**Kick-off: bag palletizing robot**

Small feed, salt and cement packers still stack bags by hand, and can't find people to do it. They buy from our catalogue and have no robot engineer, so the machine must arrive complete and ready to anchor. We need a four-axis palletizing robot arm on its own stand, with a bag gripper. Plan for 200 a year.

- **Bags:** 60 kg, up to 750 × 350 × 180 mm; 400 an hour, two shifts a day.
- **Reach:** the bag's middle 2.2 m from the waist axis, set down there on anything from a pallet deck at 150 mm to a stack 1.2 m high.
- **Sweep:** 300°, because the conveyor stands between two pallets. Bags stay level, and are laid lengthwise or across, either end first.
- **Pick-up:** from the customer's roller conveyor, with 60 mm rollers at 90 mm pitch.
- **Tool face:** ISO 9409-1-125-6-M10, so that other grippers fit.
- **Failures:** loss of power or air must not drop the arm or the bag. An overrun at full speed must be caught by the machine itself.
- **Site:** dusty halls with concrete floors. Floor space at most 1.1 m square, and mass at most 1,100 kg, for the customers' fork trucks.
- **Supply:** 380 V three-phase, 11.5 kW of motors; air at 6 bar.
- **Cost:** 14,000 dollars for parts and making, without the control cabinet.

We are a robot builder with a jobbing machine shop. At this volume we can't repay dies or permanent moulds. Our machining centre takes pieces up to about a metre; anything longer waits for the slower gantry mill.

**Design reasoning**

**1. What 60 kg becomes at the flange**

A gripper that carries a 750 mm bag from below needs about 52 kg, so the flange carries 112 kg. I take 9 m/s² as the hardest waist stop: 60 × 9 = 540 N tries to throw the bag out. At 400 bags an hour each cycle has 9 s. The longest swings, 150° there and back at 73°/s, take 4.1 s plus ramps.

**2. Level without a fifth motor**

A levelling motor at the wrist would hold 112 × 9.81 × 0.23 m = 253 N m all day, and would need its own amplifier, brake and cable. I use two parallelograms instead: bracket, rear rod and bell crank, then bell crank, front rod and wrist. They weigh more than the motor, but keep the bag level even without power. The forearm must stay between 20° above level and 110° below, so that the front one doesn't fold flat.

**3. The elbow motor rides at the elbow**

With both arm motors at the shoulder, another driving rod would have to work the forearm, with its crank and pivots, and the turntable would need two opposed housings. A drive at the elbow weighs about 65 kg and costs J2 65 × 9.81 × 0.883 m = 563 N m at full stretch. I accept that for fewer castings. A balancing spring would relieve J2, but is left out for cost; J2 gets a large reducer.

**4. Arm lengths**

The shoulder lies 265 mm forward and 1,010 up. The lower arm is 1,000 long, the forearm 1,120, and the flange sits 230 ahead of the wrist pivot. With J2 at its limit of 62° forward and the elbow opened to its 148°, the flange reaches 265 + 883 + 1,117 + 230 = 2,495 mm. With the elbow shut to its 42°, a bag's middle on the deck can lie no nearer than 1.25 m.

**5. Torque, axis by axis**

| Axis | Needed | Given, continuous |
|---|---|---|
| J1 | 1,720 N m to reach 73°/s in 1 s, with an estimated 1,350 kg m² | 1,960 |
| J2 | 4,670 at full stretch (estimate), of which 112 × 9.81 × 2.00 = 2,200 is payload | 28.6 × 192.75 × 0.85 = 4,680 |
| J3 | 1,750 (estimate) | 19 × 139 × 0.85 = 2,240 |
| J4 | about 50 to reach 121°/s in 0.3 s | 245 |

The motors are 3, 4.5, 3 and 1 kW: 11.5 kW in all. The reducers are bought cycloidal units whose main bearings also carry the links. Weight alone tilts J1's bearings with about 6,000 N m; they bear 8,820 in work, so the controller lengthens J2's ramps as the reach grows.

The pinions for J2, J3 and J4 (28, 30 and 17.5 mm) are thinner than their motors' shafts (35, 35 and 22). Adapters 55, 55 and 35 thick stand the motors back, so each pinion lies beyond its shaft's end.

**6. Light arms, tough rods**

The lower arm, forearm and wrist are of A356. In iron the same castings would weigh 2.6 times as much, all of it on J2. The lower arm is a 12 mm wall round a box about 266 × 118 near the shoulder. There 4,670 N m gives roughly 9 MPa in bending, so stiffness and casting set the wall, not strength.

The forearm has 9 mm walls. The hanging bag twists it at every swing, so its side walls swell to 21 mm about the window near the wrist. The bell crank and rods are slender and take shocks, so they are of ductile iron. Every pivot of the linkage has two taper roller bearings, a lip seal against dust, and a cap.

**7. Cables through a turning waist and wrist**

J1's motor stands 135 mm off the axis and drives a hollow reducer through an 88:20 gear pair. That leaves a 48 mm way up the middle for cables. The harness twists 170° each way over 0.6 m, within its 360° a metre.

At the elbow, free loops between clamps take the motion; nothing slides. A bag may be picked up with J4 anywhere within ±180°, and then be turned half round either way, so J4 gets ±360°. Its energy chain winds from a tray onto a drum. With runs at radii 93 and 182.5 the bend travels 182.5 / 275.5 × 720 = 477°, more than one turn, so the drum is a spiral with a ramp to a second layer.

**8. Holding a bag that wants to leave**

Suction fails on dusty woven bags, and side clamps would squeeze loose powder. Two jaws of nine 14 mm tines reach between the conveyor's rollers and carry the bag from below. Each jaw's 63 mm cylinder pushes 1,870 N on 118 mm: 221 N m, against an estimated 195 in the hardest stop.

Two pads press with 295 N each. At a friction of 0.4, 0.4 × (590 + 590 + 589) = 708 N holds the bag lengthwise against 540. Bistable valves and non-return elbows keep the grip without current or supply air.

**9. Catching an overrun**

Polyurethane buffers on cast lugs stop J2, J3 and the raised forearm. The controller ends J2 at 62° forward and J3 at 42°, which keeps the forearm to 90 + 62 − 42 = 110° below level. The buffers touch a degree beyond each, so they alone hold it to 112° before they give; the deck at 2.2 m takes J2 only to 57°. With stops at 84° and 28°, only the controller would keep that limit. At the waist a 36 mm pin meets a post; in a full-speed crash the pin bends and is replaced.

**10. Standing on the customer's floor**

A welded frame of tube, 120 wide with 5 mm walls, carries a 25.4 mm top plate. Its feet reach outward, which puts the anchors 884 mm apart. A cast pedestal would need a much larger pattern and more iron. The base is of ductile iron, at some cost: a crash highly stresses the stop post's seat, and could crack grey iron.

**Making, at 200 a year**

- Large links: sand cast, the hollow ones round cores, with draft and 3 mm of stock on machined faces. Of these, only the arms and rods go to the gantry.
- Pins, caps, spacers, stops: turned; bearing journals ground.
- Thin plates, lugs, jaw arms: laser-cut, then tapped or reamed where needed.
- Tines: bent bar, welded to square-tube rails.
- Stand: sawn tube, welded; the base's seat is milled afterwards.
- Bought: motors, reducers, bearings, seals, cylinders, valves, buffers, connectors, aluminium profile.

**Assembly and service**

1. Bolt the stand to our assembly floor and set its studs.
2. Build the waist on the bench, screw the base to it from below, and set both on the studs.
3. Fit the J1 motor and the J2 drive, then the lower arm, forearm and wrist. The chain's drum goes onto the wrist before the tool flange, whose rim it can't pass.
4. Hang the rods, then the bell crank; shim the bearings to 0.02 mm preload.
5. Fit clamps and connector plate; hang the gripper and lay the harness.
6. Zero each axis with an 8 mm pin through its setting holes.
7. Fold the arm, then unbolt the machine and ship it whole, ready to anchor.

Each comb comes off by four screws, to suit another conveyor. The encoder battery comes out on a hatch. Every reducer has a grease nipple and an outlet.

**Check against the brief**

- 60 kg bag of the stated size: it fits, with 410 mm between the rails and 225 under the raised pads. Holding it safely in the hardest stop: missed until jaws and pads have larger cylinders, and then to be tested.
- 400 bags an hour: to be tested. With ramps of 1 s, the longest swings take 6.1 of the 9 s. The top speeds of J1, J2 and J3 exceed their motors' rated speeds and last only moments.
- Two shifts: to be tested, the forearm's fatigue first. The life of the reducers and bearings has yet to be calculated.
- Reach 2.2 m: met, 2,495 mm.
- Set-down from 150 mm to 1.2 m: met in height. At 2.2 m the flange reaches up to 1,930, and the opening tines sweep 531 below it, leaving 1,400. Beside a bag that already lies on a 1.2 m stack, the tines must open above it, at 1,380, so 20 mm are left; with a stand 60 mm lower they would be 40 short. Released above its neighbour, the new bag falls about 215 mm; the buyer must say whether his bags stand that, and if not, the jaws must be changed to open in less room.
- Sweep 300°: met, 340°. Level: met, by parallelograms with equal opposite sides. Any way round: met, J4 turns ±360°.
- Conveyor: met in pitch, 8 mm each side of a tine. Its width stays open until the buyer confirms rollers at least 640 mm long, since the open tines pass the level of the rollers' tops 313 mm either side of the middle. Tool face: met in its holes, recess and rim, which is 160 mm across and 8 thick. Above the rim the flange is 148 across, to turn inside the chain's drum, and the tray's screws are sunk, to clear the chain.
- Power loss: J2's brake holds 43 × 192.75 = 8,290 N m against 4,670, and J3's 4,170 against 1,750; to be tested with the air-loss case.
- Overrun: missed for J4, which has no stop. It needs a trailing stop that allows its two turns, still to be sized and found room for, clear of the chain's lines. To be tested for the rest. The aluminium lugs and the bell crank's lug may yield locally and need inspection after a crash. Their stress under the buffers' forces, up to 140 kN, must be worked out before release, and any lug that could break made thicker.
- Floor space: met, 940 mm square. Concrete floor: not shown; the anchors' pull in an emergency stop is still to be worked out, and the buyer asked what the floors bear. Mass: met by estimate, 935 kg.
- Supply: met, with 380 V motors of 11.5 kW in all, and cylinders reckoned at 6 bar.
- Dust: the arm's pivots and drives are sealed, but the jaws' bronze bushes are open and need seals, not in the model yet; to be tested.
- Cost: not costed; the 14,000 dollars stay open until all parts and work are priced. Sand castings, no balancer, uncovered motors and the welded stand serve it.

Still open: at full stretch J2 needs all but its whole continuous rating to lift, 4,670 of 4,680 N m, though it holds with 24.2 of 28.6 N m. Leaning to 73° it would need 4,760, 2 % too much; its limit of 62° takes off 112 × 9.81 × 0.038 + 65 × 9.81 × 0.074 = 89 for the payload and the elbow's drive alone. At 2.2 m I estimate about 4,000 N m, within the rating. Both estimates must be redone with the model's masses; if full stretch then needs too much, the controller has to shorten the reach. The jaws' margin in the hardest stop is only 13 %, and the 31 % lengthwise rests on an assumed friction; a thrown bag could hurt someone. Both jaws and pads need larger cylinders; their size, fit and weight, and what the pads add to the 195, have to be worked out.

J4's stop, the larger cylinders and the seals for the jaws' bushes must be settled before release; the model that follows doesn't have them yet.

design.py (build123d, millimetres) builds the pieces and their assembly, and ends with product, the parts list, where each made piece names the folder of its shop programs. Its other words: bodies: what moves as one, the first standing still; joins: how the copies of a body hold; joints: a tree, each at 0 in the pose drawn; stops: copies that meet at the end of a range; loops: pins that close a linkage; couples: gears, screws, belts and cables; cables: drawn only; order: each copy with the way it comes from, and how far; show: about six seconds of the product at work; stands: false if it is held, hung or bolted down; mounted: what a wall, door or bench holds; carries: the load of its use; yearly: how many are made in a year; spec: the ratings, loads, sizes and flows of such a product; drives: what moves each axis; tools: tool points with their payload; unit: two parts of one bought reducer or screw; tolerances: datums, sizes and fits that matter, by piece. Part 1 of 6:

FILE: design.py
"""Four-axis palletizing robot on its welded stand, with a clamshell bag gripper.

J1 turns the turntable on the base, J2 the lower arm, J3 the forearm and J4 the tool flange. Two parallelograms
(bracket, rear rod, bell crank; bell crank, front rod, wrist) keep the flange level. The arm points to -x.
Links are drawn in the side frame: X forward or along the link, Y up, Z across the arm, away from the motors.
"""

import math
from bisect import bisect
from functools import cache
from itertools import accumulate
from typing import NamedTuple

from build123d import *


class Holes(NamedTuple):
    """Like holes in a face that looks along its z. In a tapped hole, depth is that of the thread."""
    face: Plane
    spots: list
    d: float
    depth: float
    kind: str = "drilled"  # or "tapped", "reamed"
    through: bool = False
    sink: tuple = (0, 0)  # counterbore or spot face: diameter, depth
    fine: float = 0  # pitch of a fine thread

    @property
    def pitch(self):
        return self.fine or COARSE[self.d]

    @property
    def core(self):
        """The tap drill."""
        return round(self.d - self.pitch + 0.001, 1)

    def places(self, lift=0.0, turn=0.0):
        """Where the screws of these holes bear, lift above the face."""
        return [self.face.location * Pos(x, y, lift - self.sink[1]) * Rot(0, 0, turn) for x, y in self.spots]


class Seat(NamedTuple):
    """A round seat: faced to a diameter, then bored in steps (diameter, depth). A step that names a fit (such as "H7") has a lead-in."""
    face: Plane
    faced: float
    steps: tuple = ()


class Servo(NamedTuple):
    frame: float
    length: float
    flange: float
    circle: float
    screw: int
    spigot: float
    shaft: float
    shaft_length: float
    key: tuple  # width, height above the shaft
    end_screw: int

    @property
    def hub(self):
        """Diameter of the input gear where it sits on the shaft."""
        return round(1.43 * self.shaft)

    @property
    def key_width(self):
        return self.key[0] - KEY_UNDER

    @property
    def keyway(self):
        """Its width in the gear's hub."""
        return self.key[0] + KEYWAY_OVER

    @property
    def corner(self):
        return self.frame * 0.08

    @property
    def groove(self):
        """Inside diameter of the O-ring's groove."""
        return self.spigot + 4

    @property
    def o_ring(self):
        return math.ceil(self.spigot + 4.5), MOTOR_CORD


class Reducer(NamedTuple):
    """Measured from the face of the case's flange that seats in the housing; the output lies ahead."""
    outside: float
    pilot: float
    carrier: float
    flange: float
    rear: float
    front: float
    output: float
    case_screws: tuple  # circle, count, thread
    output_screws: tuple
    ratio: float
    pins: int
    cranks: float  # the circle that the three cranks stand on

    @property
    def pinion(self):
        """Pitch diameter of the input gear: ratio = 1 + pins x crank's gear / input gear."""
        return round(self.cranks / (1 + (self.ratio - 1) / self.pins), 1)


class Connector(NamedTuple):
    """A heavy-duty housing; all sizes are the same across, and differ in length."""
    at: tuple
    screws: float  # between them, lengthwise

    @property
    def spots(self):
        return corners(self.screws / 2, 16)

    @property
    def flange(self):
        return self.screws + 10, 43

    @property
    def hood(self):
        return self.screws - 11, 42

    @property
    def cut(self):
        return self.screws - 18, 35


class Taper(NamedTuple):
    bore: float
    outside: float
    width: float
    cup: float
    roller: float
    rollers: int
    angle: float
    lean: float
    apex: float
    slant: float


class Pivot(NamedTuple):
    """Two taper roller bearings, back to back, with a lip seal toward the lever and a cap on the far side."""
    bearing: Taper
    length: float  # of the eye
    gap: float  # between lever and eye
    collar: float  # diameter that the seal runs on
    seal: float  # width
    washer: float
    cap: float
    cap_circle: float
    abutment: float  # outside diameter of spacer and shims: the most that clears the bearings' cages

    @property
    def near(self):
        """Depth of the bearing bore on the lever's side."""
        return SEAL_ROOM + self.bearing.width

    @property
    def far(self):
        return CAP_ROOM + self.bearing.width

    @property
    def shoulder(self):
        """Between the two cups."""
        return self.length - self.near - self.far

    @property
    def spacer(self):
        return self.shoulder - SHIM_T


class Stop(NamedTuple):
    """A buffer on a lug of one link, and the face of the next link that it strikes; both in the side frame."""
    buffer: tuple  # diameter, length
    face: Location  # the middle of that face, in its link; y looks out of it
    touch: Location  # that link as the buffer first touches, seen from the buffer's link
    z: float

    @property
    def seat(self):
        """Likewise the face that the buffer stands on."""
        return self.touch * self.face * Pos(0, self.buffer[1]) * Rot(0, 0, 180)

    @property
    def tap(self):
        """For the buffer's stud. The seat leans by its draft."""
        return Holes(Plane(self.seat * Pos(0, 0, self.z) * Rot(-90 - DRAFT, 0, 0)), [(0, 0)], BUFFER_STUD[0], BUFFER_STUD[1] + 2, "tapped")

    def end(self, way):
        """How far a lug reaches across the arm."""
        return self.z + way * (self.buffer[0] / 2 + LUG_EDGE)


def ring_of(circle, count, start=0.0):
    return [(circle / 2 * math.cos(a), circle / 2 * math.sin(a)) for a in (math.radians(start + 360 * k / count) for k in range(count))]


def corners(x, y):
    return [(x, y), (-x, y), (-x, -y), (x, -y)]


def spoke(length, angle):
    return Vector(length, 0, 0).rotate(Axis.Z, angle)


def upper(z, x=0.0, y=0.0):
    return Plane((x, y, z), (1, 0, 0), (0, 0, 1))


def under(z, x=0.0, y=0.0):
    """A face that looks down; its y runs against the piece's."""
    return Plane((x, y, z), (1, 0, 0), (0, 0, -1))


def radial(angle, radius, z, at=Location()):
    """A face that looks away from the axis."""
    return Plane(at * Rot(0, 0, angle) * Pos(radius, 0, z) * Rot(0, 90, 0))


def wheels_at(at, *wheels):
    """Wheels (x, y, r) of an outline, carried to a place in the same plane."""
    return [(*tuple((at * Pos(x, y)).position)[:2], r) for x, y, r in wheels]


def lug_face(at, width, r):
    """The two corners of a lug's face, which looks along the y of at."""
    return wheels_at(at, (width / 2 - r, -r, r), (r - width / 2, -r, r))


def lug_outline(at, width, thickness, r):
    return lug_face(at, width, r) + lug_face(at * Pos(0, -thickness) * Rot(0, 0, 180), width, r)


# ---- Standards
COARSE = {3: 0.5, 4: 0.7, 5: 0.8, 6: 1, 8: 1.25, 10: 1.5, 12: 1.75, 16: 2, 20: 2.5}
CLEARANCE = {3: 3.4, 4: 4.5, 5: 5.5, 6: 6.6, 8: 9, 10: 11, 12: 13.5, 16: 17.5, 20: 22}
SUNK_HEAD = {4: (8.96, 2.5), 10: (22.4, 6)}  # ISO 10642: head, key
SOCKET_HEAD = {3: (5.5, 2.5), 4: (7, 3), 5: (8.5, 4), 6: (10, 5), 8: (13, 6), 10: (16, 8), 12: (18, 10), 16: (24, 14)}  # head, key
HEXAGON = {16: (24, 14.8), 20: (30, 18)}  # across flats, height of the nut
FLAT_WASHER = {8: (8.4, 16, 1.6), 10: (10.5, 30, 2.5), 12: (13, 24, 2.5), 16: (17, 30, 3), 20: (21, 37, 3)}  # that for M10 is the wide one
G_EIGHTH, G_QUARTER = 9.73, 13.16
G_PITCH = {G_EIGHTH: 0.907, G_QUARTER: 1.337}
POINT = 0.3  # height of a drill's point, in diameters
LEAD_IN = 1
EDGE_BREAK = 0.4  # on cut edges that a hand meets, by the chamfer mill; they are drawn square
RING_PRESS, RING_SLIP = 0.04, 0.02  # a P7 seat is so much smaller than the outer ring of its bearing, and an H7 seat so much larger
JOURNAL_PRESS, BUSH_PRESS = 0.01, 0.05  # a k5 journal, and a bush as sold, are so much larger than their bores
# Keys DIN 6885, h9, in keyways D10: a gear slides onto its motor's shaft, and the end screw clamps it. Each flank is held to KEY_FLANK either way
KEY_UNDER, KEYWAY_OVER, KEY_FLANK = 0.02, 0.06, 0.03
STOCK = 3  # left on a casting where it is machined
DRAFT = 1.5
RISE = 8  # a facing cut clears so far above its face
FIXTURE_HOLE = 6.6  # a casting is screwed to the mill by such holes, which stay open
SLIP, GLUE_GAP = 0.03, 0.1  # on the diameter

# ---- Axes, and the pose
STAND_TURN, GRIPPER_TURN = 66, 66
STAND_H = 430
TABLE_Z = 660  # the face of the J1 reducer that carries the turntable
SHOULDER = Vector(265, 1010)
LOWER_ARM, LOWER_ANGLE = 1000, 82
FOREARM, FORE_ANGLE = 1120, -10
REAR_LEG, FRONT_LEG = Vector(-425, 145), Vector(320, 230)  # the short sides of the two parallelograms
WRIST_OFFSET, FLANGE_DROP = 230, 190
ELBOW = SHOULDER + spoke(LOWER_ARM, LOWER_ANGLE)
WRIST = ELBOW + spoke(FOREARM, FORE_ANGLE)
J1_TRAVEL, J2_BACK, J2_FORWARD, J3_SHUT, J3_OPEN, J4_TRAVEL = 170, 45, 62, 42, 148, 360  # 90 + 62 - 42: the forearm's lowest angle is 110 below level
FORE_RAISED = 20  # the forearm's highest angle above level; at 35.7 the front parallelogram would lie flat

# An overrun at full speed, with the bag and with gravity, until the drive has tripped:
#   J2 forward  725 J, 22 mm (5.5 degrees), 140 kN    J3 shut  177 J, 14 mm (4 degrees), 48 kN      forearm against bell crank  700 J, 16 mm (4 degrees), 60 kN
#   J2 back     335 J, 15 mm (4 degrees),  55 kN      J3 open  177 J, 12 mm (4 degrees), 35 kN
BIG_BUFFER, BUFFER, BUFFER_STUD, BUFFER_PLATE, OVERRUN, LUG_EDGE = (70, 50), (50, 40), (10, 18), 2, 1, 4
J2_STOP_R, J2_STOP_Z, J3_STOP_Z = 228, -10, 2
FORWARD_STOP = Stop(BIG_BUFFER, Rot(0, 0, -8) * Pos(J2_STOP_R, -BIG_BUFFER[1] / 2), Rot(0, 0, J2_FORWARD + OVERRUN - 90), J2_STOP_Z)
BACK_STOP = Stop(BUFFER, Rot(0, 0, 131) * Pos(J2_STOP_R, BUFFER[1] / 2) * Rot(0, 0, 180), Rot(0, 0, -J2_BACK - OVERRUN - 90), J2_STOP_Z)
SHUT_STOP = Stop(BUFFER, Rot(0, 0, -14) * Pos(215, -86) * Rot(0, 0, 180), Pos(LOWER_ARM, 0) * Rot(0, 0, J3_SHUT - OVERRUN - 180), J3_STOP_Z)
OPEN_STOP = Stop(BUFFER, Rot(0, 0, 134) * Pos(198, -BUFFER[1] / 2), Pos(LOWER_ARM, 0) * Rot(0, 0, J3_OPEN + OVERRUN - 180), J3_STOP_Z)
RAISED_STOP = Stop(BUFFER, Rot(0, 0, 31) * Pos(232, -BUFFER[1] / 2), Rot(0, 0, FORE_RAISED + OVERRUN), 98)  # it holds whether or not the axes are zeroed
LOWER_STOPS = [FORWARD_STOP, BACK_STOP, SHUT_STOP, OPEN_STOP]

# ---- Bought drives inside
J1_MOTOR = Servo(180, 250, 18, 200, 12, 114.3, 35, 79, (10, 3), 12)
J2_MOTOR, J3_MOTOR = J1_MOTOR._replace(length=232), J1_MOTOR._replace(length=208)
J4_MOTOR = Servo(130, 149, 12, 145, 8, 110, 22, 55, (6, 2.5), 6)
J1_REDUCER = Reducer(347, 285, 260, 28, 40, 54, 70, (316, 12, 12), (190, 9, 16), 34.86, 44, 156)
J2_REDUCER = Reducer(325, 284, 250, 30, 42, 66, 76, (304, 16, 12), (196, 12, 16), 192.75, 52, 131.25)
J3_REDUCER = Reducer(295, 256, 222, 28, 36, 62, 72, (276, 16, 10), (170, 12, 12), 139, 46, 120)
J4_REDUCER = Reducer(133, 113, 94, 20, 24, 34, 42, (123, 12, 5), (62, 6, 8), 81, 40, 52.5)
ARM_ADAPTER, WRIST_ADAPTER = 55, 35  # they stand the motors back, so that the pinions lie beyond the shafts' ends
ADAPTER_WALL, MOTOR_CORD, MOTOR_GROOVE = 10, 2.5, (3.2, 1.9)  # the groove of a motor's or adapter's O-ring: width, depth
RATING_PLATE, RATING_RIVET = (0.34, 0.3, 0.8), 4  # shares of the motor's frame and length, thickness
SPIGOT_H, POWER_PLUG, SIGNAL_PLUG, PLUG_H, PLUG_REACH = 3, 28, 20, 40, 42
MOTOR_THREAD = 20  # blind, so that no grease gets round a motor's O-ring
LIP_PRESS = 0.6  # how far the lip of a reducer's seal is drawn into its carrier
DISCS, MAIN_BEARINGS = (0.35, 0.505), (0.2, 0.66)  # where they begin, in shares of a reducer's length

# ---- Pivots
# The cones slide onto their journals by hand, and the end washer clamps them on a spacer and a pack of shims. The end play is read with the thickest pack,
# and shims are taken out for 0.02 of preload.
SEAL_ROOM, CAP_ROOM, SHIM_T, JOURNAL_SLIP = 10, 13, 1, 0.02
ROD_PIVOT = Pivot(Taper(30, 55, 17, 13, 5.9, 19, 15.996, 14.064, -76.837, 87.448), 62, 2, 40, 7, 40, 80, 68, 36)  # 32006
STUB_PIVOT = Pivot(Taper(40, 68, 19, 14.5, 6.6, 22, 13.856, 12.358, -114.304, 126.157), 84, 4, 50, 8, 50, 100, 84, 46)  # 32008
WASHER_T, CAP_T, CAP_SPIGOT, CAP_SCREW, PIN_SCREW = 8, 6, 3, 5, 10
LEVER_T, LEVER_BOSS, EYE_D, HUB_D = 38, 84, 84, 106
STUB_FLANGE, STUB_FLANGE_T, STUB_CIRCLE, STUB_PILOT, STUB_PILOT_H = 120, 14, 100, 60, 5

# ---- Stand
STAND, TUBE, TUBE_WALL, TUBE_R, UPPER_RAIL_H = 760, 120, 5, 10, 80
TOP_T, FOOT, FOOT_T, FOOT_OUT, ANCHOR_IN = 25.4, 220, 12.7, 90, 28
TOP_SEAT_W, TOP_SKIM = 586, 1.5  # the base's seat is milled flat after welding
TOP_EDGE = 2  # the chamfer takes off the plasma's burr; 0.5 of it is left beside the seat
TOP_Z = STAND_H + TOP_SKIM - TOP_T
LEG_H, LEG_AT, RAIL_L = TOP_Z - FOOT_T, (STAND - TUBE) / 2, STAND - 2 * TUBE
FOOT_AT = STAND / 2 + FOOT_OUT - FOOT / 2
ANCHOR_H, STUD_L = 65, 90  # the anchors go 125 into the concrete, and are drawn from the floor up
BASE_BOLTS = corners(250, 190) + corners(190, 250)
TOP_STUDS = Holes(upper(TOP_T - TOP_SKIM), BASE_BOLTS, 20, TOP_T - TOP_SKIM, "tapped", True)
TOP_VENTS = Holes(upper(TOP_T), corners(LEG_AT, LEG_AT), FIXTURE_HOLE, TOP_T, through=True)  # vent the legs
FOOT_ANCHOR = Holes(upper(FOOT_T), [(FOOT / 2 - ANCHOR_IN,) * 2], 18, FOOT_T, through=True)
RAIL_VENT = Holes(Plane((0, -TUBE / 2, 0), (1, 0, 0), (0, -1, 0)), [(0, 0)], 4, TUBE_WALL, through=True)

# ---- Base: its x points to the connector box
BASE, BASE_R, BASE_T, SOLE, SOLE_H = 620, 95, 32, 580, 4
BASE_H, CONE_FOOT, CONE_TOP, BASE_WALL = 172, 282, 186, 16
BASE_SEAT_Z = TABLE_Z - J1_REDUCER.output - STAND_H
BASE_ROOF_Z = BASE_SEAT_Z - 30
BOX_END, BOX_W, BOX_H, BOX_WALL, BOX_FLOOR = 340, 200, 168, 16, 30
SLEEVE_OD, SLEEVE_WALL, SLEEVE_FIT, SLEEVE_PRESS, SLEEVE_SEAL, LINER_BORE = 63.5, 6.35, 62, 0.08, 60, 48
# J1's stop is a pin of S355 and a post of C45 in deep seats. They bear the drive's peak (20 kN, 310 MPa). In a crash at full speed and reach (1,100 J) the pin bends
# by 20 degrees, at 38 kN rising to 54, and is replaced. The seats, both in ductile iron, bear that: the turntable's with 260 MPa of tension, and the base's with 180.
STOP_CIRCLE, STOP_D, STOP_BOSS, STOP_SCREW, BUFFER_WALL = 480, 36, 80, 12, 4
STOP_POST_H, STOP_POST_DEEP, STOP_POST_GRIP, STOP_POST_THREAD = 30, 68, 88, 13  # grip: the length under its screw's head
POST_FOOT, POST_FOOT_H, POST_PAD, POST_PAD_H, POST_GUSSETS = 50, 28, 104, 16, 150  # the thick foot spreads the blow in the base
BOX_FACE = Plane((BOX_END, 0, (BOX_H + SOLE_H) / 2), (0, 1, 0), (1, 0, 0))
BASE_SEAT = Seat(upper(BASE_H), 350, ((J1_REDUCER.carrier, BASE_H - BASE_SEAT_Z, "H7"), (SLEEVE_FIT, BASE_H - BASE_ROOF_Z + 4, "H7")))
BASE_ROOF = Seat(under(BASE_ROOF_Z), 230)
BASE_CARRIER_HOLES = Holes(under(BASE_ROOF_Z), ring_of(*J1_REDUCER.output_screws[:2]), CLEARANCE[16], 30, through=True)
BASE_STUD_HOLES = Holes(upper(BASE_T), BASE_BOLTS, CLEARANCE[20], BASE_T, through=True, sink=(40, 2))
BASE_CLAMP_HOLES = Holes(upper(BASE_T), corners(205, 297), 8, BASE_T - SOLE_H, "tapped", True)  # hold it on the mill
BASE_STOP_SEAT = Seat(upper(BOX_H + POST_PAD_H, STOP_CIRCLE / 2), 0, ((POST_FOOT + SLIP, STOP_POST_DEEP, "H8"),))
BASE_STOP_HOLE = Holes(BASE_STOP_SEAT.face.offset(-STOP_POST_DEEP), [(0, 0)], STOP_SCREW, STOP_POST_THREAD, "tapped", True)
BASE_BOSS_Z = BASE_STOP_HOLE.face.origin.Z - STOP_POST_THREAD  # the post's boss hangs into the cables' tunnel, between two gussets
BASE_EARTH = Holes(Plane(((STOP_CIRCLE + STOP_BOSS) / 2, 0, BASE_BOSS_Z + 8), (0, 0, 1), (1, 0, 0)), [(0, 0)], 6, 12, "tapped")  # in its bare face
BASE_DRAIN = Holes(upper(BASE_SEAT_Z), [(0, 46)], G_QUARTER, BASE_SEAT_Z - BASE_ROOF_Z, "tapped", True, (24, 3), G_PITCH[G_QUARTER])  # J1's grease leaves under the carrier
PLATE_W, PLATE_H, PLATE_T = 192, 158, 4.76
BOX_SCREWS = Holes(BOX_FACE, [*corners(89, 71), (0, 71), (0, -71)], 5, 10, "tapped")
POWER, SIGNAL = Connector((-33, 32), 103), Connector((-33, -26), 83)  # sizes 16B and 10B: neither hood fits the other's socket
AIR_INLET, GREASE_OUTLET, UNION_D = (62, -44), (30, -44), 14
BOARD, BOARD_T, BOARD_AT, BOARD_HOLES, BOARD_HOLE, BOARD_PLUG_X = (46, 62), 1.6, (55, 12), corners(19, 27), 3.2, -17
STANDOFF, STANDOFF_STUD = 8, 4
HATCH, HATCH_WINDOW, HATCH_SCREWS, GASKET_T, GASKET_SET = (60, 88), (48, 64), corners(20, 38), 2, 1.6  # the board comes out on it; the gasket is squeezed to 1.6
CELL_X, CELL_PEG, CELL_PEGS = 5, 2.64, (6, 23.25)  # the holder of an AA cell
TAB, TAB_L, TAB_SPOT = (20, 10), 130, (-58, -49)  # a bar behind the plate, for the harness clamp and the earth
TAB_HOLES = Holes(Plane((0, TAB[1] / 2, 0), (-1, 0, 0), (0, 1, 0)), [(0, -50), (0, 30)], 6, TAB[1], "tapped", True)

# ---- Turntable: z = 0 on the J1 reducer
COLLAR_D, COLLAR_FLARE, DECK_LOW, DECK_TOP = 349, (12, 22), 70, 108  # the flare leads into the deck: width, height
DECK = [(215, 150, 30), (0, 0, 192), (-STOP_CIRCLE / 2, 0, STOP_BOSS / 2), (-75, -200, 35), (75, -200, 35), (218, 0, 30)]
PEDESTAL_H = 205
PEDESTAL = [(0, 12, 58), (-62, 0, 36), (-62, -196, 32), (62, -196, 32), (62, 0, 36)]
GEAR_MODULE, WHEEL_TEETH, PINION_TEETH, BACKLASH = 2.5, 88, 20, 0.1
J1_MOTOR_Y = -GEAR_MODULE * (WHEEL_TEETH + PINION_TEETH) / 2
WHEEL_Z, WHEEL_T, WHEEL_BORE, WHEEL_CIRCLE, CHAMBER_D, CHAMBER_TOP = 54, 22, 94, 114, 238, 90
CENTRE_BEARING, CENTRE_BALL = (75, 95, 10), 5.5  # 61815
SLEEVE_SEAL_SIZE = (SLEEVE_SEAL, 80, 8)
J2_AT = (-SHOULDER.X, SHOULDER.Y - TABLE_Z)
J2_RIM, J2_SEAT_Y, J2_WALL, J2_MOTOR_Y = 30, -14, -59, -90
J2_BARREL = [(182, 0), (181, -26), (170, -56), (146, -79), (126, J2_MOTOR_Y - STOCK)]
J2_SIDE = Plane((J2_AT[0], 0, J2_AT[1]), (-1, 0, 0), (0, 1, 0))
J2_LUGS = [wheels_at(FORWARD_STOP.face, (-128, -140, 10), (29, -36, 10), (29, -10, 10), (-34, 12, -12), (-58, 40, 8)),  # each has a buttress behind it, and a fillet at its face
           wheels_at(BACK_STOP.face, (58, 40, 8), (35, 12, -12), (-20, -10, 10), (-20, -22, 10), (116, -102, 10))]
CHEEK_ROOM, CHEEK_WINDOW, PEDESTAL_WALL = [(-312, 160, 16), (-210, 126, 18), (-140, 126, 18), (-136, 205, 16), (*J2_AT, -176)], (-312, 112, 140, 40, 73), 24
J2_INNER = Plane((J2_AT[0], J2_RIM, J2_AT[1]), (1, 0, 0), (0, 1, 0))
J2_OUTER = Plane((J2_AT[0], J2_MOTOR_Y, J2_AT[1]), (1, 0, 0), (0, -1, 0))
J2_SEAT = Seat(J2_INNER, 366, ((J2_REDUCER.outside + 3, J2_RIM - J2_SEAT_Y), (J2_REDUCER.pilot, J2_RIM - J2_SEAT_Y + J2_REDUCER.rear + 2, "H7")))
J2_MOTOR_SEAT = Seat(J2_OUTER, 266, ((J2_MOTOR.spigot, J2_WALL - J2_MOTOR_Y + 2, "H7"),))
J2_CASE_HOLES = Holes(J2_INNER.offset(J2_SEAT_Y - J2_RIM), ring_of(*J2_REDUCER.case_screws[:2]), 12, 24, "tapped")
J2_MOTOR_HOLES = Holes(J2_OUTER, ring_of(J2_MOTOR.circle, 4, 45), 12, MOTOR_THREAD, "tapped")
J2_PORTS = Holes(J2_OUTER, ring_of(214, 2, 90), 8, J2_WALL - J2_MOTOR_Y, "tapped", True, fine=1)  # grease in and out
J1_SEAT = Seat(under(0), COLLAR_D + 20, ((J1_REDUCER.pilot, J1_REDUCER.rear + 2, "H7"),))
# The pinion's force stands still in the turntable, so only the centre bearing's inner ring is pressed; the turntable slides over the outer one
J1_BEARING_SEAT = Seat(under(CHAMBER_TOP), 112, ((CENTRE_BEARING[1] + RING_SLIP, CENTRE_BEARING[2], "H7"), (88, CENTRE_BEARING[2] + 4)))
J1_CASE_HOLES = Holes(under(0), ring_of(*J1_REDUCER.case_screws[:2], 15), 12, 25, "tapped")
J1_MOTOR_SEAT = Seat(upper(PEDESTAL_H, 0, J1_MOTOR_Y), 0, ((J1_MOTOR.spigot, 26, "H7"),))
J1_SEAL_SEAT = Seat(upper(PEDESTAL_H), 0, ((SLEEVE_SEAL_SIZE[1], SLEEVE_SEAL_SIZE[2], "H7"),))
J1_MOTOR_HOLES = Holes(J1_MOTOR_SEAT.face, ring_of(J1_MOTOR.circle, 4, 45), 12, MOTOR_THREAD, "tapped")
J1_PORTS = Holes(Plane((0, -228, 150), (1, 0, 0), (0, -1, 0)), [(-25, 8), (25, -18)], 8, 26, "tapped", True, (16, 2), 1)
BRACKET_Z = DECK_TOP - 5
BRACKET_SEAT = ((118, 280), (100, 220))  # the reach of the face mill's centre: from x to x, from y to y
PEDESTAL_SEATS = [((-62, 70), (-210, -80)), ((-18, 70), (-80, 45))]
FACE_MILL = 80
BRACKET_SCREWS, BRACKET_DOWELS = [(214, 96), (214, 156), (180, 122), (140, 158)], [(116, 96), (178, 160)]
DECK_BRACKET_HOLES = Holes(under(DECK_LOW), [(x, -y) for x, y in BRACKET_SCREWS], CLEARANCE[12], BRACKET_Z - DECK_LOW, through=True, sink=(20, 5))
DECK_DOWELS = Holes(upper(BRACKET_Z), BRACKET_DOWELS, 8, 12, "reamed")
DECK_HOLES = Holes(upper(DECK_TOP), [(228, 35), (-198, 55), (-108, -185), (108, -188)], FIXTURE_HOLE, DECK_TOP - DECK_LOW, through=True)
STOP_PIN_H, STOP_PIN_DEEP, STOP_PIN_GRIP, STOP_PIN_THREAD = 80, 66, 92, 20
DECK_STOP_SEAT = Seat(under(DECK_LOW, -STOP_CIRCLE / 2), STOP_D + 4, ((STOP_D + SLIP, STOP_PIN_DEEP, "H8"),))
DECK_STOP_HOLE = Holes(DECK_STOP_SEAT.face.offset(-STOP_PIN_DEEP), [(0, 0)], STOP_SCREW, STOP_PIN_THREAD, "tapped", True)
GLAND, GLAND_T, GLAND_BORE, GLAND_SCREWS = 86, 19.05, 64, [(40, 38), (-40, 38)]  # over the cable sleeve
GROMMET_T, GROMMET_SQUEEZE = 8, 1
GLAND_HOLES = Holes(upper(PEDESTAL_H), GLAND_SCREWS, 6, 13, "tapped")
GLAND_SCREW_HOLES = Holes(upper(GLAND_T), GLAND_SCREWS, CLEARANCE[6], GLAND_T, through=True)
GUARD_T, GUARD_H, GUARD_TOP, GUARD_ARC, GUARD_SCREW_Z, GUARD_HOLE = 1.52, 96, 42, 179, 24, 6
GUARD_ANGLES = (-60, 0, 60)
GUARD_HOLES = [Holes(Plane(spoke(COLLAR_D / 2, a + half) + (0, 0, GUARD_SCREW_Z), (0, 0, 1), spoke(1, a + half)), [(0, 0)], 5, 9, "tapped") for half in (0, 180) for a in GUARD_ANGLES]

# ---- Lower arm: rows are x, front, rear, inner side, outer side, fullness, parting
LOWER_MID = 78
LOWER_ROWS = [(x, *size, 7, LOWER_MID) for x, *size in (
    (-176, -176, 176, 36, 134), (50, -174, 168, 36, 140), (130, -164, 138, 36, 149), (220, -150, 116, 36, 154), (340, -143, 106, 36, 154),
    (500, -134, 100, 36, 152), (660, -122, 96, 36, 149), (790, -116, 98, 36, 146), (880, -128, 122, 36, 144), (960, -148, 148, 36, 144), (1150, -150, 150, 36, 144))]
LOWER_WALL, LOWER_ROOM, LOWER_HUBS = 12, (100, 905), (316, 286)  # the room ends at the hubs
LOWER_WINDOWS = [(392, -16, 116, 58), (645, -12, 122, 60)]  # x, y, length, width
LOWER_INNER = 36
J2_FACE, J3_FACE, LOWER_WEB = J2_SEAT_Y + J2_REDUCER.output, 60, 24
J2_BOWL, J3_BOWL = 244, 204
LOWER_J2_SEAT = Seat(under(LOWER_INNER), 0, ((J2_REDUCER.pilot + 6, J2_FACE - LOWER_INNER - 6), (J2_REDUCER.carrier, J2_FACE - LOWER_INNER, "H7")))
LOWER_J3_SEAT = Seat(under(LOWER_INNER, LOWER_ARM), 0, ((J3_REDUCER.pilot + 6, J3_FACE - LOWER_INNER - 6), (J3_REDUCER.carrier, J3_FACE - LOWER_INNER, "H7")))
LOWER_J2_FLOOR = Seat(upper(J2_FACE + LOWER_WEB), J2_BOWL - 16)
LOWER_J3_FLOOR = Seat(upper(J3_FACE + LOWER_WEB, LOWER_ARM), J3_BOWL - 6, ((STUB_PILOT, STUB_PILOT_H + 1, "H7"),))
LOWER_J2_HOLES = Holes(LOWER_J2_FLOOR.face, ring_of(*J2_REDUCER.output_screws[:2]), CLEARANCE[16], LOWER_WEB, through=True)
LOWER_J3_HOLES = Holes(LOWER_J3_FLOOR.face, ring_of(*J3_REDUCER.output_screws[:2]), CLEARANCE[12], LOWER_WEB, through=True)
LOWER_STUB_HOLES = Holes(LOWER_J3_FLOOR.face, ring_of(STUB_CIRCLE, 6), 8, 16, "tapped")
LOWER_OUTLET = Holes(LOWER_J2_FLOOR.face, [(0, 0)], 8, LOWER_WEB, "tapped", True, fine=1)  # J2's grease leaves beyond the carrier
# J3's leaves beyond its carrier too: by a channel inside the O-ring, to a plug beside the stub shaft
J3_CHANNEL, J3_CHANNEL_ANGLE = (68, 7.94, 4), 195  # length, width, depth
LOWER_J3_OUTLET = LOWER_OUTLET._replace(face=LOWER_J3_FLOOR.face, spots=[tuple(spoke(J3_CHANNEL[0], J3_CHANNEL_ANGLE))[:2]])
LOWER_LUG_FOOT, LOWER_EAR_TOP = LOWER_INNER + 2, 92
LUG_ANGLE, LUG_WAIST = -19, (246, 26)  # between its two buffers the shoulder's lug is hollowed from outside: to this radius, with that
SHOULDER_LUG = [*lug_face(FORWARD_STOP.seat, 78, 6), *wheels_at(Rot(0, 0, LUG_ANGLE), (sum(LUG_WAIST), 0, -LUG_WAIST[1])), *lug_face(BACK_STOP.seat, 72, 6)]
SHUT_LUG, OPEN_LUG = lug_outline(SHUT_STOP.seat, 62, 52, 6), lug_outline(OPEN_STOP.seat, 56, 52, 6)
LOWER_EAR = wheels_at(OPEN_STOP.seat, (80, 50, 10), (-22, -6, 15), (-22, -46, 15), (100, -92, 10))  # it carries the open end's lug out over the elbow's housing
LOWER_RIBS = [(213, -75, 176, 62, 71), (738, 42, 124, 50, 117)]  # from wall to wall behind the other two: x, y, length, width, angle
CLAMP, CLAMP_COVER, CLAMP_SCREWS = (50, 30, 36), 3, [(16.5, 0), (-16.5, 0)]  # the conduit's: DIN 3015-1, group 3
LOWER_PAD_IN, LOWER_PAD_OUT, LOWER_PADS = 33, 158, (215, LOWER_ARM - 215)
LOWER_CLAMP_TAPS = Holes(upper(LOWER_PAD_OUT), [(x, y) for x in LOWER_PADS for y, _ in CLAMP_SCREWS], 6, 16, "tapped")
LOWER_FIXTURE = [(LOWER_ARM / 2, -85), (184, 90), (830, 70)]
LOWER_CLAMP_HOLES = [Holes(upper(LOWER_PAD_OUT), LOWER_FIXTURE, FIXTURE_HOLE, 32, through=True), Holes(under(LOWER_PAD_IN), [(x, -y) for x, y in LOWER_FIXTURE], FIXTURE_HOLE, 28, through=True)]

# ---- Forearm: rows are x, bottom, top, motor side, far side, fullness, parting
FORE_MID = 2
FORE_ROWS = [(x, *size, FORE_MID) for x, *size in (
    (-166, -166, 166, -72, 30, 9), (50, -158, 166, -72, 30, 9), (150, -102, 158, -70, 30, 7), (260, -58, 142, -64, 30, 6), (420, -36, 116, -54, 31, 5),
    (620, -30, 86, -42, 36, 5), (820, -36, 56, -31, 46, 5), (970, -48, 50, -24, 53, 5), (1060, -59, 59, -22, 54, 6), (1180, -60, 60, -22, 54, 6))]
FORE_WALL, FORE_ROOM, FORE_HUB = 9, (75, 1050), [(0, 0, 161), (118, -125, 25)]  # the room ends at the elbow's hub
FORE_WINDOWS = [(335, 42, 116, 62), (830, 9, 104, 38)]
# The hanging bag twists the forearm to and fro at every swing, so both side walls swell inward about the window near the wrist
FORE_SWELL, FORE_SWELL_L = 12, 320
J3_RIM_D, J3_RIM, J3_SEAT_Z, J3_WALL, J3_MOTOR_Z = 314, 31, J3_FACE - J3_REDUCER.output, -51, -82
FORE_LUG_Z = (-26, 27)
FORE_LUGS = [wheels_at(OPEN_STOP.face, (-92, -118, 10), (20, -54, 8), (20, -8, 8), (-24, 8, -8), (-50, 28, 8)),  # on top of the elbow
             wheels_at(SHUT_STOP.face, (65, -62, 8), (24, -8, 8), (-24, -8, 8), (-61, -134, 8))]  # a pad under the belly
FORE_POST = lug_outline(RAISED_STOP.face, 60, 60, 10)
FORE_RIBS = [(206, -74, 168, 48, 21), (216, 98, 130, 64, 121)]  # inside, behind the pad and the post: x, y, length, width, angle
FORE_SEAT = Seat(upper(J3_RIM), J3_RIM_D + 2, ((J3_REDUCER.outside + 3, J3_RIM - J3_SEAT_Z), (J3_REDUCER.pilot, J3_RIM - J3_SEAT_Z + J3_REDUCER.rear + 2, "H7")))
FORE_MOTOR_SEAT = Seat(under(J3_MOTOR_Z), 270, ((J3_MOTOR.spigot, J3_WALL - J3_MOTOR_Z + 2, "H7"),))
FORE_CASE_HOLES = Holes(upper(J3_SEAT_Z), ring_of(*J3_REDUCER.case_screws[:2]), 10, 25, "tapped")
FORE_MOTOR_HOLES = Holes(FORE_MOTOR_SEAT.face, ring_of(J3_MOTOR.circle, 4, 45), 12, MOTOR_THREAD, "tapped")
FORE_PORTS = Holes(FORE_MOTOR_SEAT.face, ring_of(214, 2), 8, J3_WALL - J3_MOTOR_Z, "tapped", True, fine=1)
FORE_LUG_HOLE = Holes(upper(FORE_LUG_Z[1]), [tuple(spoke(186, 119))[:2]], FIXTURE_HOLE, FORE_LUG_Z[1] - FORE_LUG_Z[0], through=True)
FORE_CLIPS = [Holes(under(z), [(x, -y)], 6, depth, "tapped", True) for x, y, z, depth in ((490, 52, -54, 16), (745, 34, -40, 20))]
FORE_CLAMP_HOLES = [Holes(upper(46), [(x, -y) for x, y in clip.spots], FIXTURE_HOLE, 30, through=True) for clip in FORE_CLIPS]

# ---- Levers and rods: where their faces lie across the arm
INNER_LEVER = 76  # the bracket and the wrist's post: from here, LEVER_T thick
OUTER_LEVER = 148  # the bell crank, likewise
ROD_MID = (INNER_LEVER + LEVER_T + OUTER_LEVER) / 2
CRANK_MID = OUTER_LEVER + LEVER_T / 2
CRANK_HUB = J3_FACE + LOWER_WEB + STUB_FLANGE_T + STUB_PIVOT.gap
WRIST_HUB = INNER_LEVER - STUB_FLANGE_T - STUB_PIVOT.gap
CRANK = [(0, 0, 66), (326, -180, -300), (FRONT_LEG.X, FRONT_LEG.Y, 42), (-150, 1200, -1000), (REAR_LEG.X, REAR_LEG.Y - 4, 50), (-290, -230, -290)]
CRANK_T, CRANK_WEB = 30, 12
CRANK_POCKET = [(-10, 102, 26), (16, 166, 12), (-270, 140, 12)]  # the front arm is solid, to bear the stop
CRANK_HOLES = [Holes(upper(CRANK_MID + t / 2), [spot], FIXTURE_HOLE, t, through=True) for spot, t in (((-130, 140), CRANK_WEB), ((215, 165), CRANK_T))]
CRANK_LUG, CRANK_LUG_TOP = 30, 228  # for the conduit's clamp
CRANK_CLAMP_TAPS = Holes(Plane((CRANK_LUG, CRANK_LUG_TOP, CRANK_MID), (1, 0, 0), (0, 1, 0)), CLAMP_SCREWS, 6, 16, "tapped")
CRANK_STOP_LUG = lug_outline(RAISED_STOP.seat * Pos(16, 0), 92, 42, 8)
REAR_ROD_ROWS = [(x, low, high, ROD_MID - half, ROD_MID + half, 5, ROD_MID) for x, low, high, half in (
    (0, -32, 34, 14), (110, -4, 66, 15), (250, 22, 98, 18), (420, 40, 120, 19), (600, 40, 120, 19), (760, 20, 96, 18), (890, -6, 64, 15), (LOWER_ARM, -32, 34, 14))]
FRONT_ROD_SET = 7  # toward the wrist its shank is set out, to clear the post
FRONT_ROD_ROWS = [(x, -high, high, ROD_MID + out - half, ROD_MID + out + half, 5, ROD_MID) for x, high, half, out in (
    (0, 34, 14, 0), (140, 29, 14, 0), (FOREARM / 2, 27, 15, FRONT_ROD_SET / 2), (FOREARM - 140, 29, 14, FRONT_ROD_SET), (FOREARM, 34, 14, FRONT_ROD_SET))]
REAR_ROD_HOLES = Holes(upper(ROD_MID + 20), [(75, 19), (500, 82), (925, 19)], FIXTURE_HOLE, 40, through=True)
FRONT_ROD_HOLES = Holes(upper(ROD_MID + 22), [(100, 0), (FOREARM - 100, 0)], FIXTURE_HOLE, 40, through=True)
BRACKET_PIVOT = SHOULDER + REAR_LEG
BRACKET_FOOT = TABLE_Z + BRACKET_Z - BRACKET_PIVOT.Y
BRACKET = [(0, 0, 52), (-66, BRACKET_FOOT + 4, 8), (58, BRACKET_FOOT + 4, 8), (26, -130, 40)]
BRACKET_OUT, BRACKET_FOOT_T = 180, 34
BRACKET_WINDOW = (14, -150, 116, 54)

# ---- Wrist: the origin is its pivot, and its axes are the product's
J4_X, J4_MOTOR_Z, J4_DRUM_Z, J4_RIM_Z = -WRIST_OFFSET, -72, -98, -162
J4_SEAT_Z, WRIST_PARTING = -126, -76
WRIST_DRUM, WRIST_DRUM_R, WRIST_NECK = 176, 34, 150
NECK_RIBS, NECK_RIB, NECK_RIB_Z = 12, (20, 16), -120  # their count; length and width; where they end
WRIST_PLATE = [(0, -11, 73), (FRONT_LEG.X + 44, WRIST_PARTING, 8), (FRONT_LEG.X, FRONT_LEG.Y, 46), (110, 205, -140)]
WRIST_GUARD_T, WRIST_PAD = 14, ((J4_X - 32, J4_X + 32), (-32, 25.5))
WRIST_SEAT = Seat(under(J4_RIM_Z, J4_X), WRIST_NECK + 10, ((J4_REDUCER.outside + 2, J4_SEAT_Z - J4_RIM_Z), (J4_REDUCER.pilot, J4_SEAT_Z - J4_RIM_Z + J4_REDUCER.rear + 2, "H7")))
WRIST_MOTOR_SEAT = Seat(upper(J4_MOTOR_Z, J4_X), 0, ((J4_MOTOR.spigot, J4_MOTOR_Z - J4_SEAT_Z - J4_REDUCER.rear, "H7"),))
WRIST_CASE_HOLES = Holes(under(J4_SEAT_Z, J4_X), ring_of(*J4_REDUCER.case_screws[:2]), 5, 12, "tapped")
WRIST_MOTOR_HOLES = Holes(WRIST_MOTOR_SEAT.face, ring_of(J4_MOTOR.circle, 4, 45), 8, 15, "tapped")
WRIST_STUB_SEAT = Seat(Plane((0, INNER_LEVER, 0), (1, 0, 0), (0, -1, 0)), STUB_FLANGE + 4, ((STUB_PILOT, STUB_PILOT_H + 1, "H7"),))
WRIST_STUB_HOLES = Holes(WRIST_STUB_SEAT.face, ring_of(STUB_CIRCLE, 6), 8, 16, "tapped")
WRIST_PIN_FACE = Plane((-FRONT_LEG.X, INNER_LEVER + LEVER_T, FRONT_LEG.Y), (1, 0, 0), (0, 1, 0))
WRIST_DRIFT_HOLE = Holes(Plane((0, INNER_LEVER + LEVER_T + 6, 0), (1, 0, 0), (0, 1, 0)), [(0, 0)], 25, LEVER_T, through=True)  # to drive the stub shaft out
WRIST_PLATE_HOLES = Holes(WRIST_DRIFT_HOLE.face, [(-110, 0), (-290, -130), (-345, 0)], FIXTURE_HOLE, 52, through=True)
WRIST_SHELF_HOLES = Holes(upper(J4_MOTOR_Z), [(-118, 42), (-126, -8), (-330, 40)], FIXTURE_HOLE, J4_MOTOR_Z - J4_DRUM_Z, through=True)
WRIST_CLIP = Holes(upper(J4_MOTOR_Z - STOCK), [(-192, -81)], 6, 15, "tapped")
WRIST_PORTS = Holes(Plane((J4_X, -WRIST_DRUM / 2, -86), (1, 0, 0), (0, -1, 0)), [(-18, 0), (18, 0)], 8, 38, "tapped", True, (14, 1.5), 1)

# ---- Tool flange: the holes, the recess and the rim of ISO 9409-1-125-6-M10; z = 0 is its face
FLANGE_D, FLANGE_T, FLANGE_CIRCLE, FLANGE_PILOT, FLANGE_PILOT_H = 160, 26, 125, 80, 6
FLANGE_RIM, FLANGE_NECK = 8, 148  # the rim's thickness; above it the flange turns inside the chain's drum
FLANGE_RECESS = FLANGE_T - (J4_SEAT_Z - J4_REDUCER.output + FLANGE_DROP)
FLANGE_CARRIER_HOLES = Holes(under(FLANGE_PILOT_H), ring_of(*J4_REDUCER.output_screws[:2]), CLEARANCE[8], FLANGE_T - FLANGE_PILOT_H - FLANGE_RECESS, through=True, sink=(14, 8))
FLANGE_TOOL_HOLES = Holes(under(0), ring_of(FLANGE_CIRCLE, 6, 30), 10, FLANGE_T, "tapped", True)
FLANGE_DOWEL = Holes(under(0), [(FLANGE_CIRCLE / 2, 0)], 10, 12, "reamed")
FLANGE_OUTLET = Holes(under(FLANGE_PILOT_H), [(0, 0)], 8, FLANGE_CARRIER_HOLES.depth, "tapped", True, fine=1)  # J4's grease leaves under the carrier

# ---- Gripper: x along the bag, z = 0 on the tool flange
GRIP_PLATE, GRIP_PLATE_T, GRIP_PLATE_R = (320, 290), 20, 15
PROFILE, SLOT, SLOT_LIP, SLOT_DEEP, PROFILE_CORE = (40, 80), 8, 4.5, 12.2, 6.8  # T-slot profile, slot 8
CROSS_BEAM_L, CROSS_BEAM_X, LONG_BEAM_L, LONG_BEAM_Y = 310, 120, 550, 112
LONG_BEAM_TOP = -GRIP_PLATE_T - PROFILE[1]
SLOTS_Y = [y + dy for y in (LONG_BEAM_Y, -LONG_BEAM_Y) for dy in (PROFILE[1] / 4, -PROFILE[1] / 4)]
BEAM_BOLTS = [(x, y) for x in (CROSS_BEAM_X, -CROSS_BEAM_X) for y in SLOTS_Y]
GRIP_FLANGE_HOLES = Holes(under(-GRIP_PLATE_T), FLANGE_TOOL_HOLES.spots, CLEARANCE[10], GRIP_PLATE_T, through=True)
GRIP_BEAM_HOLES = Holes(upper(0), BEAM_BOLTS, CLEARANCE[8], GRIP_PLATE_T, through=True, sink=(14, 11.2))
GRIP_DOWEL = Holes(upper(0), FLANGE_DOWEL.spots, 10, 10, "reamed")
GRIP_GLANDS = Holes(upper(0), [(86, -130), (86, -104)], 16, GRIP_PLATE_T, "tapped", True, fine=1.5)  # one for the air tube, one for the lead
GRIP_RING_SEAT = Seat(upper(0), 0, ((FLANGE_PILOT, FLANGE_PILOT_H, "H7"),))
GRIP_ACCESS = Holes(upper(-FLANGE_PILOT_H), [(0, 0)], 20, GRIP_PLATE_T - FLANGE_PILOT_H, through=True)  # to the flange's grease plug

# Valves and junction box hang under the plate, out of the way of the energy chain
VALVE, VALVE_Y, VALVE_SCREWS, COIL_L = (77, 35, 22), 125, [(11, -13), (-11, -13)], 29
JUNCTION, JUNCTION_SPOT, JUNCTION_SCREWS, JUNCTION_PLUG_H = (30, 126, 18), (-84, -12), [(0, 57), (0, -57)], 20
JUNCTION_PORTS, JUNCTION_TRUNK = [(x, y) for x in (7, -7) for y in (42, 22, 2, -18)], (0, -40)
GRIP_VALVE_HOLES = Holes(under(-GRIP_PLATE_T), [(way * x, way * (y - VALVE_Y)) for way in (1, -1) for x, y in VALVE_SCREWS], 4, 11, "tapped")
GRIP_JUNCTION_HOLES = Holes(under(-GRIP_PLATE_T, *JUNCTION_SPOT), JUNCTION_SCREWS, 4, 11, "tapped")
JAW_Y, JAW_Z, JAW_SHAFT_D, JAW_SPIGOT, END_PLATE_T = 170, -175, 25, (20, 9), 9.53
END_PLATE = [(JAW_Y, JAW_Z, 26), (LONG_BEAM_Y + 30, LONG_BEAM_TOP - 14, 14), (-LONG_BEAM_Y - 30, LONG_BEAM_TOP - 14, 14), (-JAW_Y, JAW_Z, 26)]
END_BEAM_HOLES = [(y, LONG_BEAM_TOP - PROFILE[0] / 2) for y in SLOTS_Y]
END_SHAFT_SEATS = Holes(upper(END_PLATE_T), [(JAW_Y, JAW_Z), (-JAW_Y, JAW_Z)], JAW_SPIGOT[0], END_PLATE_T, "reamed", True)
# a jaw is drawn about its shaft: y outward, z up
SWING_X, SWING_T, JAW_FACE = 225, 15.88, 65
SWING_ARM = [(0, 0, 26), (JAW_FACE - 30, -95, -30), (JAW_FACE + 8, -254, 8), (JAW_FACE + 22, -254, 8), (JAW_FACE + 4, -66, 34)]
JAW_RAIL, JAW_RAIL_WALL, JAW_RAIL_L, JAW_RAIL_Z = 30, 2, 800, (-130, -244)
# The tines pass between the rollers of the pick-up conveyor, with 76 mm for each. A comb is made to its conveyor's pitch, and comes off by four screws
FINGERS, FINGER_PITCH, FINGER_D, FINGER_R, FINGER_H, FINGER_REACH, FINGER_CHAMFER = 9, 90, 14, 28, 212, 197, 3
# The jaws' cylinders lie on top of the long beams, one at each end, so that the bag has 225 mm between the tines and the raised pads. Each pushes the horn of a drive arm
# with 1,870 N on a lever of 118, and holds its jaw shut with 221 N m. In J1's hardest stop (9 m/s2), bag, jaw and presser pry at it with 195.
DRIVE_X, HORN_PIN, PIN_BUSH = -SWING_X, (90, 118), (16, 18, 15)
DRIVE_ARM = [*SWING_ARM, (122, 20, -56), (*HORN_PIN, 18), (33, 106, -30), (2, 52, -20)]  # its neck is set out, to clear the long beam
CYLINDER_PIVOT = (-100, -56)
CYLINDER_LUG = [(*CYLINDER_PIVOT, 16), (-LONG_BEAM_Y - 33, LONG_BEAM_TOP + 3, 3), (CYLINDER_PIVOT[0] + 15, LONG_BEAM_TOP + 3, 3)]
CYLINDER_BORE, CYLINDER_STROKE, CYLINDER_E, CYLINDER_BODY, CYLINDER_CAP, CYLINDER_ROD = 63, 100, 75, 153, 18, 20
CYLINDER_EYE, CYLINDER_FORK_T, CYLINDER_SCREWS, SWITCH = 32, 10, corners(28.25, 28.25), (7, 5.1, 25)  # from the rear pin to the cylinder's back
CYLINDER_LINE = Vector(JAW_Y, JAW_Z) + Vector(HORN_PIN) - Vector(CYLINDER_PIVOT)
CYLINDER_SPAN, CYLINDER_TILT = CYLINDER_LINE.length, math.degrees(math.atan2(-CYLINDER_LINE.Y, CYLINDER_LINE.X))
CLEVIS_L, CLEVIS_W, CLEVIS_SLOT, CLEVIS_PIN, E_CLIP = 64, 32, 16.4, 16, (12, 23, 1.3)  # ISO 8140; DIN 6799
COLLAR, COLLAR_THREAD, END_PLAY = (JAW_SHAFT_D, 40, 16), 8, 0.1
COLLAR_SCREW = Plane((0, -JAW_SHAFT_D / 2 - 8, COLLAR[2] / 2), (1, 0, 0), (0, -1, 0))
BUSH = (JAW_SHAFT_D, 28, 16.5, 35, 1.5)  # bore, outside, length, flange, its thickness
# At each end a guided cylinder presses a rubber-faced pad on the bag with 295 N. Friction then holds it lengthwise with 700 N, against 540 in J1's hardest stop
PRESSER, PRESSER_Z, PRESSER_BORE, PRESSER_STROKE, PRESSER_CAP, PRESSER_ROD, PRESSER_GUIDE, PRESSER_GUIDE_Y = (42, 93, 137.5), -240.5, 25, 100, 12, 12, 16, 32
END_PRESSER_HOLES = Holes(upper(END_PLATE_T), [(y, z - 145) for y, z in corners(17, 22)], CLEARANCE[6], END_PLATE_T, through=True)
YOKE, YOKE_GAP, YOKE_SCREWS = (38, 91, 9), 7, corners(13, 39)
PAD, PAD_R, PAD_T, PAD_FACE_T, PAD_FACE_HOLE = (160, 200), 25, 4.76, 8, 13

# ---- Setting holes. To zero an axis, it is moved until a pin slides through the one hole into the other: J1 in the middle of its travel,
# the lower arm upright and the forearm level (each pin through a stop's lug into the housing's rim), the gripper with its length along the line to the wrist's hole.
# All four pins can be in at once.
ZERO_PIN, J1_ZERO, J4_ZERO, J4_ZERO_R = 8, (214, 66), 8, 115
J2_ZERO, J2_ZERO_Z, J3_ZERO, J3_ZERO_Z = LUG_ANGLE, -24, 116, -16  # angles on the lower arm, and places across it
BASE_ZERO = Holes(upper(BOX_H), [J1_ZERO], ZERO_PIN, 12, "reamed")
DECK_ZERO = Holes(upper(BRACKET_Z), [J1_ZERO], ZERO_PIN, BRACKET_Z - DECK_LOW, "reamed", True)
LOWER_ZEROS = [Holes(radial(J2_ZERO, LUG_WAIST[0], J2_ZERO_Z), [(0, 0)], ZERO_PIN, 55, "reamed", True), Holes(radial(J3_ZERO, 232, J3_ZERO_Z, Pos(LOWER_ARM, 0)), [(0, 0)], ZERO_PIN, 57, "reamed", True)]
SHOULDER_ZERO = Holes(radial(J2_ZERO + 90, J2_BARREL[1][0], J2_ZERO_Z, J2_SIDE.location), [(0, 0)], ZERO_PIN, 12, "reamed")
ELBOW_ZERO = Holes(radial(J3_ZERO + 90, FORE_ROWS[0][2], J3_ZERO_Z), [(0, 0)], ZERO_PIN, 12, "reamed")
WRIST_ZERO = Holes(upper(J4_MOTOR_Z, J4_X), [tuple(spoke(J4_ZERO_R, J4_ZERO))[:2]], ZERO_PIN, J4_MOTOR_Z - J4_DRUM_Z, "reamed", True)
GRIP_ZERO = Holes(upper(0), [(J4_ZERO_R, 0)], ZERO_PIN, 12, "reamed")

# ---- Harness
# The conduits are braided sleeves. The six lines in the thicker lie within a circle of 23; the four that go on to the wrist (8, 8, 6.5, 6.5) within one of 18.
BUNDLE, INSERT_T, CONDUIT, WRIST_CONDUIT, AIR_TUBE, CLIP_T = 55, 12, 25, 22, 8, 2.2
J1_LEAD, J2_LEAD, J3_LEAD, J4_LEAD, ENCODER_LEAD, THIN_LEAD, SWITCH_LEAD = 10.5, 12, 10.5, 8, 6.5, 4, 3
IN_SLEEVE = [(J1_LEAD, 16, -6.5), (ENCODER_LEAD, 18.5, 5), (J2_LEAD, 3, -16), (ENCODER_LEAD, -10, -16), (CONDUIT, -4, 8)]  # diameter, x, y
ELBOW_H, ELBOW_STEP, ELBOW_REACH, GLAND_H, GLAND_THREAD = 16, 14.5, 22, 20, 12
# A plate on the back of J3's adapter holds the conduit's last clamp beside the motor, near the elbow's axis. It is drawn along the motor from its flange, y up
HOLDER_T, HOLDER_CLAMP, HOLDER_DIVE = 4.76, (-72, 118), 30
HOLDER_SCREWS = [(ARM_ADAPTER / 2, y) for y in (30, 60)]
HOLDER_CLAMP_AT = Pos(*HOLDER_CLAMP) * Rot(0, 0, 90 + HOLDER_DIVE)
HOLDER = [*wheels_at(Pos(*HOLDER_SCREWS[0]), (-10, -4, 8), (10, -4, 8)), (25, 104, 20), *wheels_at(HOLDER_CLAMP_AT, (22, -10, 6), (22, 10, 6), (-22, 10, 6)), (-10, 78, -20)]
HOLDER_TAPS = Holes(upper(HOLDER_T), [tuple((HOLDER_CLAMP_AT * Pos(x, y)).position)[:2] for x, y in CLAMP_SCREWS], 6, HOLDER_T, "tapped", True)
ADAPTER_TAPS = Holes(Plane((-J3_MOTOR.frame / 2, 0, 0), (0, 0, 1), (-1, 0, 0)), HOLDER_SCREWS, 6, 13, "tapped")

# ---- J4's energy chain: z = 0 on the gripper's plate. It lies on its side in a tray on the plate, runs round a drum on the wrist's neck, turns back in a U and ends at the tray's wall.
# The drum is a spiral for two turns of chain. The first bracket and its lines lie sunk behind the end of a ramp, which leads the second turn over them and onto the first.
CHAIN, CHAIN_START, CHAIN_WRAP, CHAIN_RETURN = (15, 23), 290, 275, 155  # its section; the angles of its first bracket, of its way round the drum, and of its way back
TRAY_R, TRAY_H, TRAY_T, TRAY_CORNER, TRAY_HOLE = 192, 27, 3.04, 6.5, FLANGE_D + 2
DRUM_BORE, DRUM_D, DRUM_Z, DRUM_H, DRUM_SCREW_Z, NECK_AT_SCREWS = 152, 170, 10, 36, 36, 148.7
RAMP_RISE, RAMP_H, RAMP_END, RAMP_NOSE, RAMP_ROOT = CHAIN[0] + 3, 14, CHAIN_START - 20, 3, 10  # it rises over half a turn, and ends in a step with these two radii
RAMP_COLLAR = DRUM_D + 2 * RAMP_RISE + 2  # the ramp is milled from it
CHAIN_TAIL, CHAIN_CHEEK, CHAIN_SIDE_HOLE, CHAIN_FLOOR_HOLE = 20, 3, 13, (9, -12)  # of an end bracket
CHAIN_ENDS = [Rot(0, 0, CHAIN_START) * Pos(DRUM_D / 2, 0, TRAY_T + 1), Rot(0, 0, CHAIN_START + CHAIN_WRAP - CHAIN_RETURN - GRIPPER_TURN) * Pos(TRAY_R - TRAY_CORNER - CHAIN[0] - 1.5, 0, TRAY_T)]
DRUM_TAPS = [Holes(radial(a, DRUM_D / 2, z), [(0, 0)], d, (DRUM_D - DRUM_BORE) / 2, "tapped", True)
             for a, z, d in (*((a, DRUM_SCREW_Z, COLLAR_THREAD) for a in (120, 240, 0)), (CHAIN_START, TRAY_T + 1 + CHAIN_SIDE_HOLE, 4))]
GRIP_TRAY_TAPS = Holes(upper(0), ring_of(180, 4, 45), 4, 10, "tapped")  # their screws are sunk, since the chain runs over them
TRAY_SCREW_HOLES = Holes(upper(TRAY_T), GRIP_TRAY_TAPS.spots, CLEARANCE[4], TRAY_T, through=True)
TRAY_HOLES = [TRAY_SCREW_HOLES, Holes(upper(TRAY_T), GRIP_GLANDS.spots, GRIP_GLANDS.d + 1, TRAY_T, through=True), Holes(upper(TRAY_T), GRIP_ZERO.spots, ZERO_PIN + 2, TRAY_T, through=True),
              Holes(Plane(CHAIN_ENDS[1]), [CHAIN_FLOOR_HOLE], 4, TRAY_T, "tapped", True)]


# ======================================================================================================== shapes

def turned(outline, at=Plane.XY):
    """A solid of revolution about the z of at, from its corners (radius, z)."""
    return Solid.revolve(Face(Wire.make_polygon([(r, 0, z) for r, z in outline])), 360, Axis.Z).moved(at.location)


def rod(d, z0, z1, at=Plane.XY):
    return turned([(0, z0), (d / 2, z0), (d / 2, z1), (0, z1)], at)


def tube(bore, d, z0, z1, at=Plane.XY):
    return turned([(bore / 2, z0), (d / 2, z0), (d / 2, z1), (bore / 2, z1)], at)


def block(xs, ys, zs):
    return Solid.make_box(xs[1] - xs[0], ys[1] - ys[0], zs[1] - zs[0], Plane((xs[0], ys[0], zs[0])))


def drill_depth(holes):
    """How deep the drill's full diameter goes."""
    return holes.depth + (0 if holes.through else {"drilled": 0, "reamed": 2, "tapped": 3 * COARSE.get(holes.d, 0)}[holes.kind])
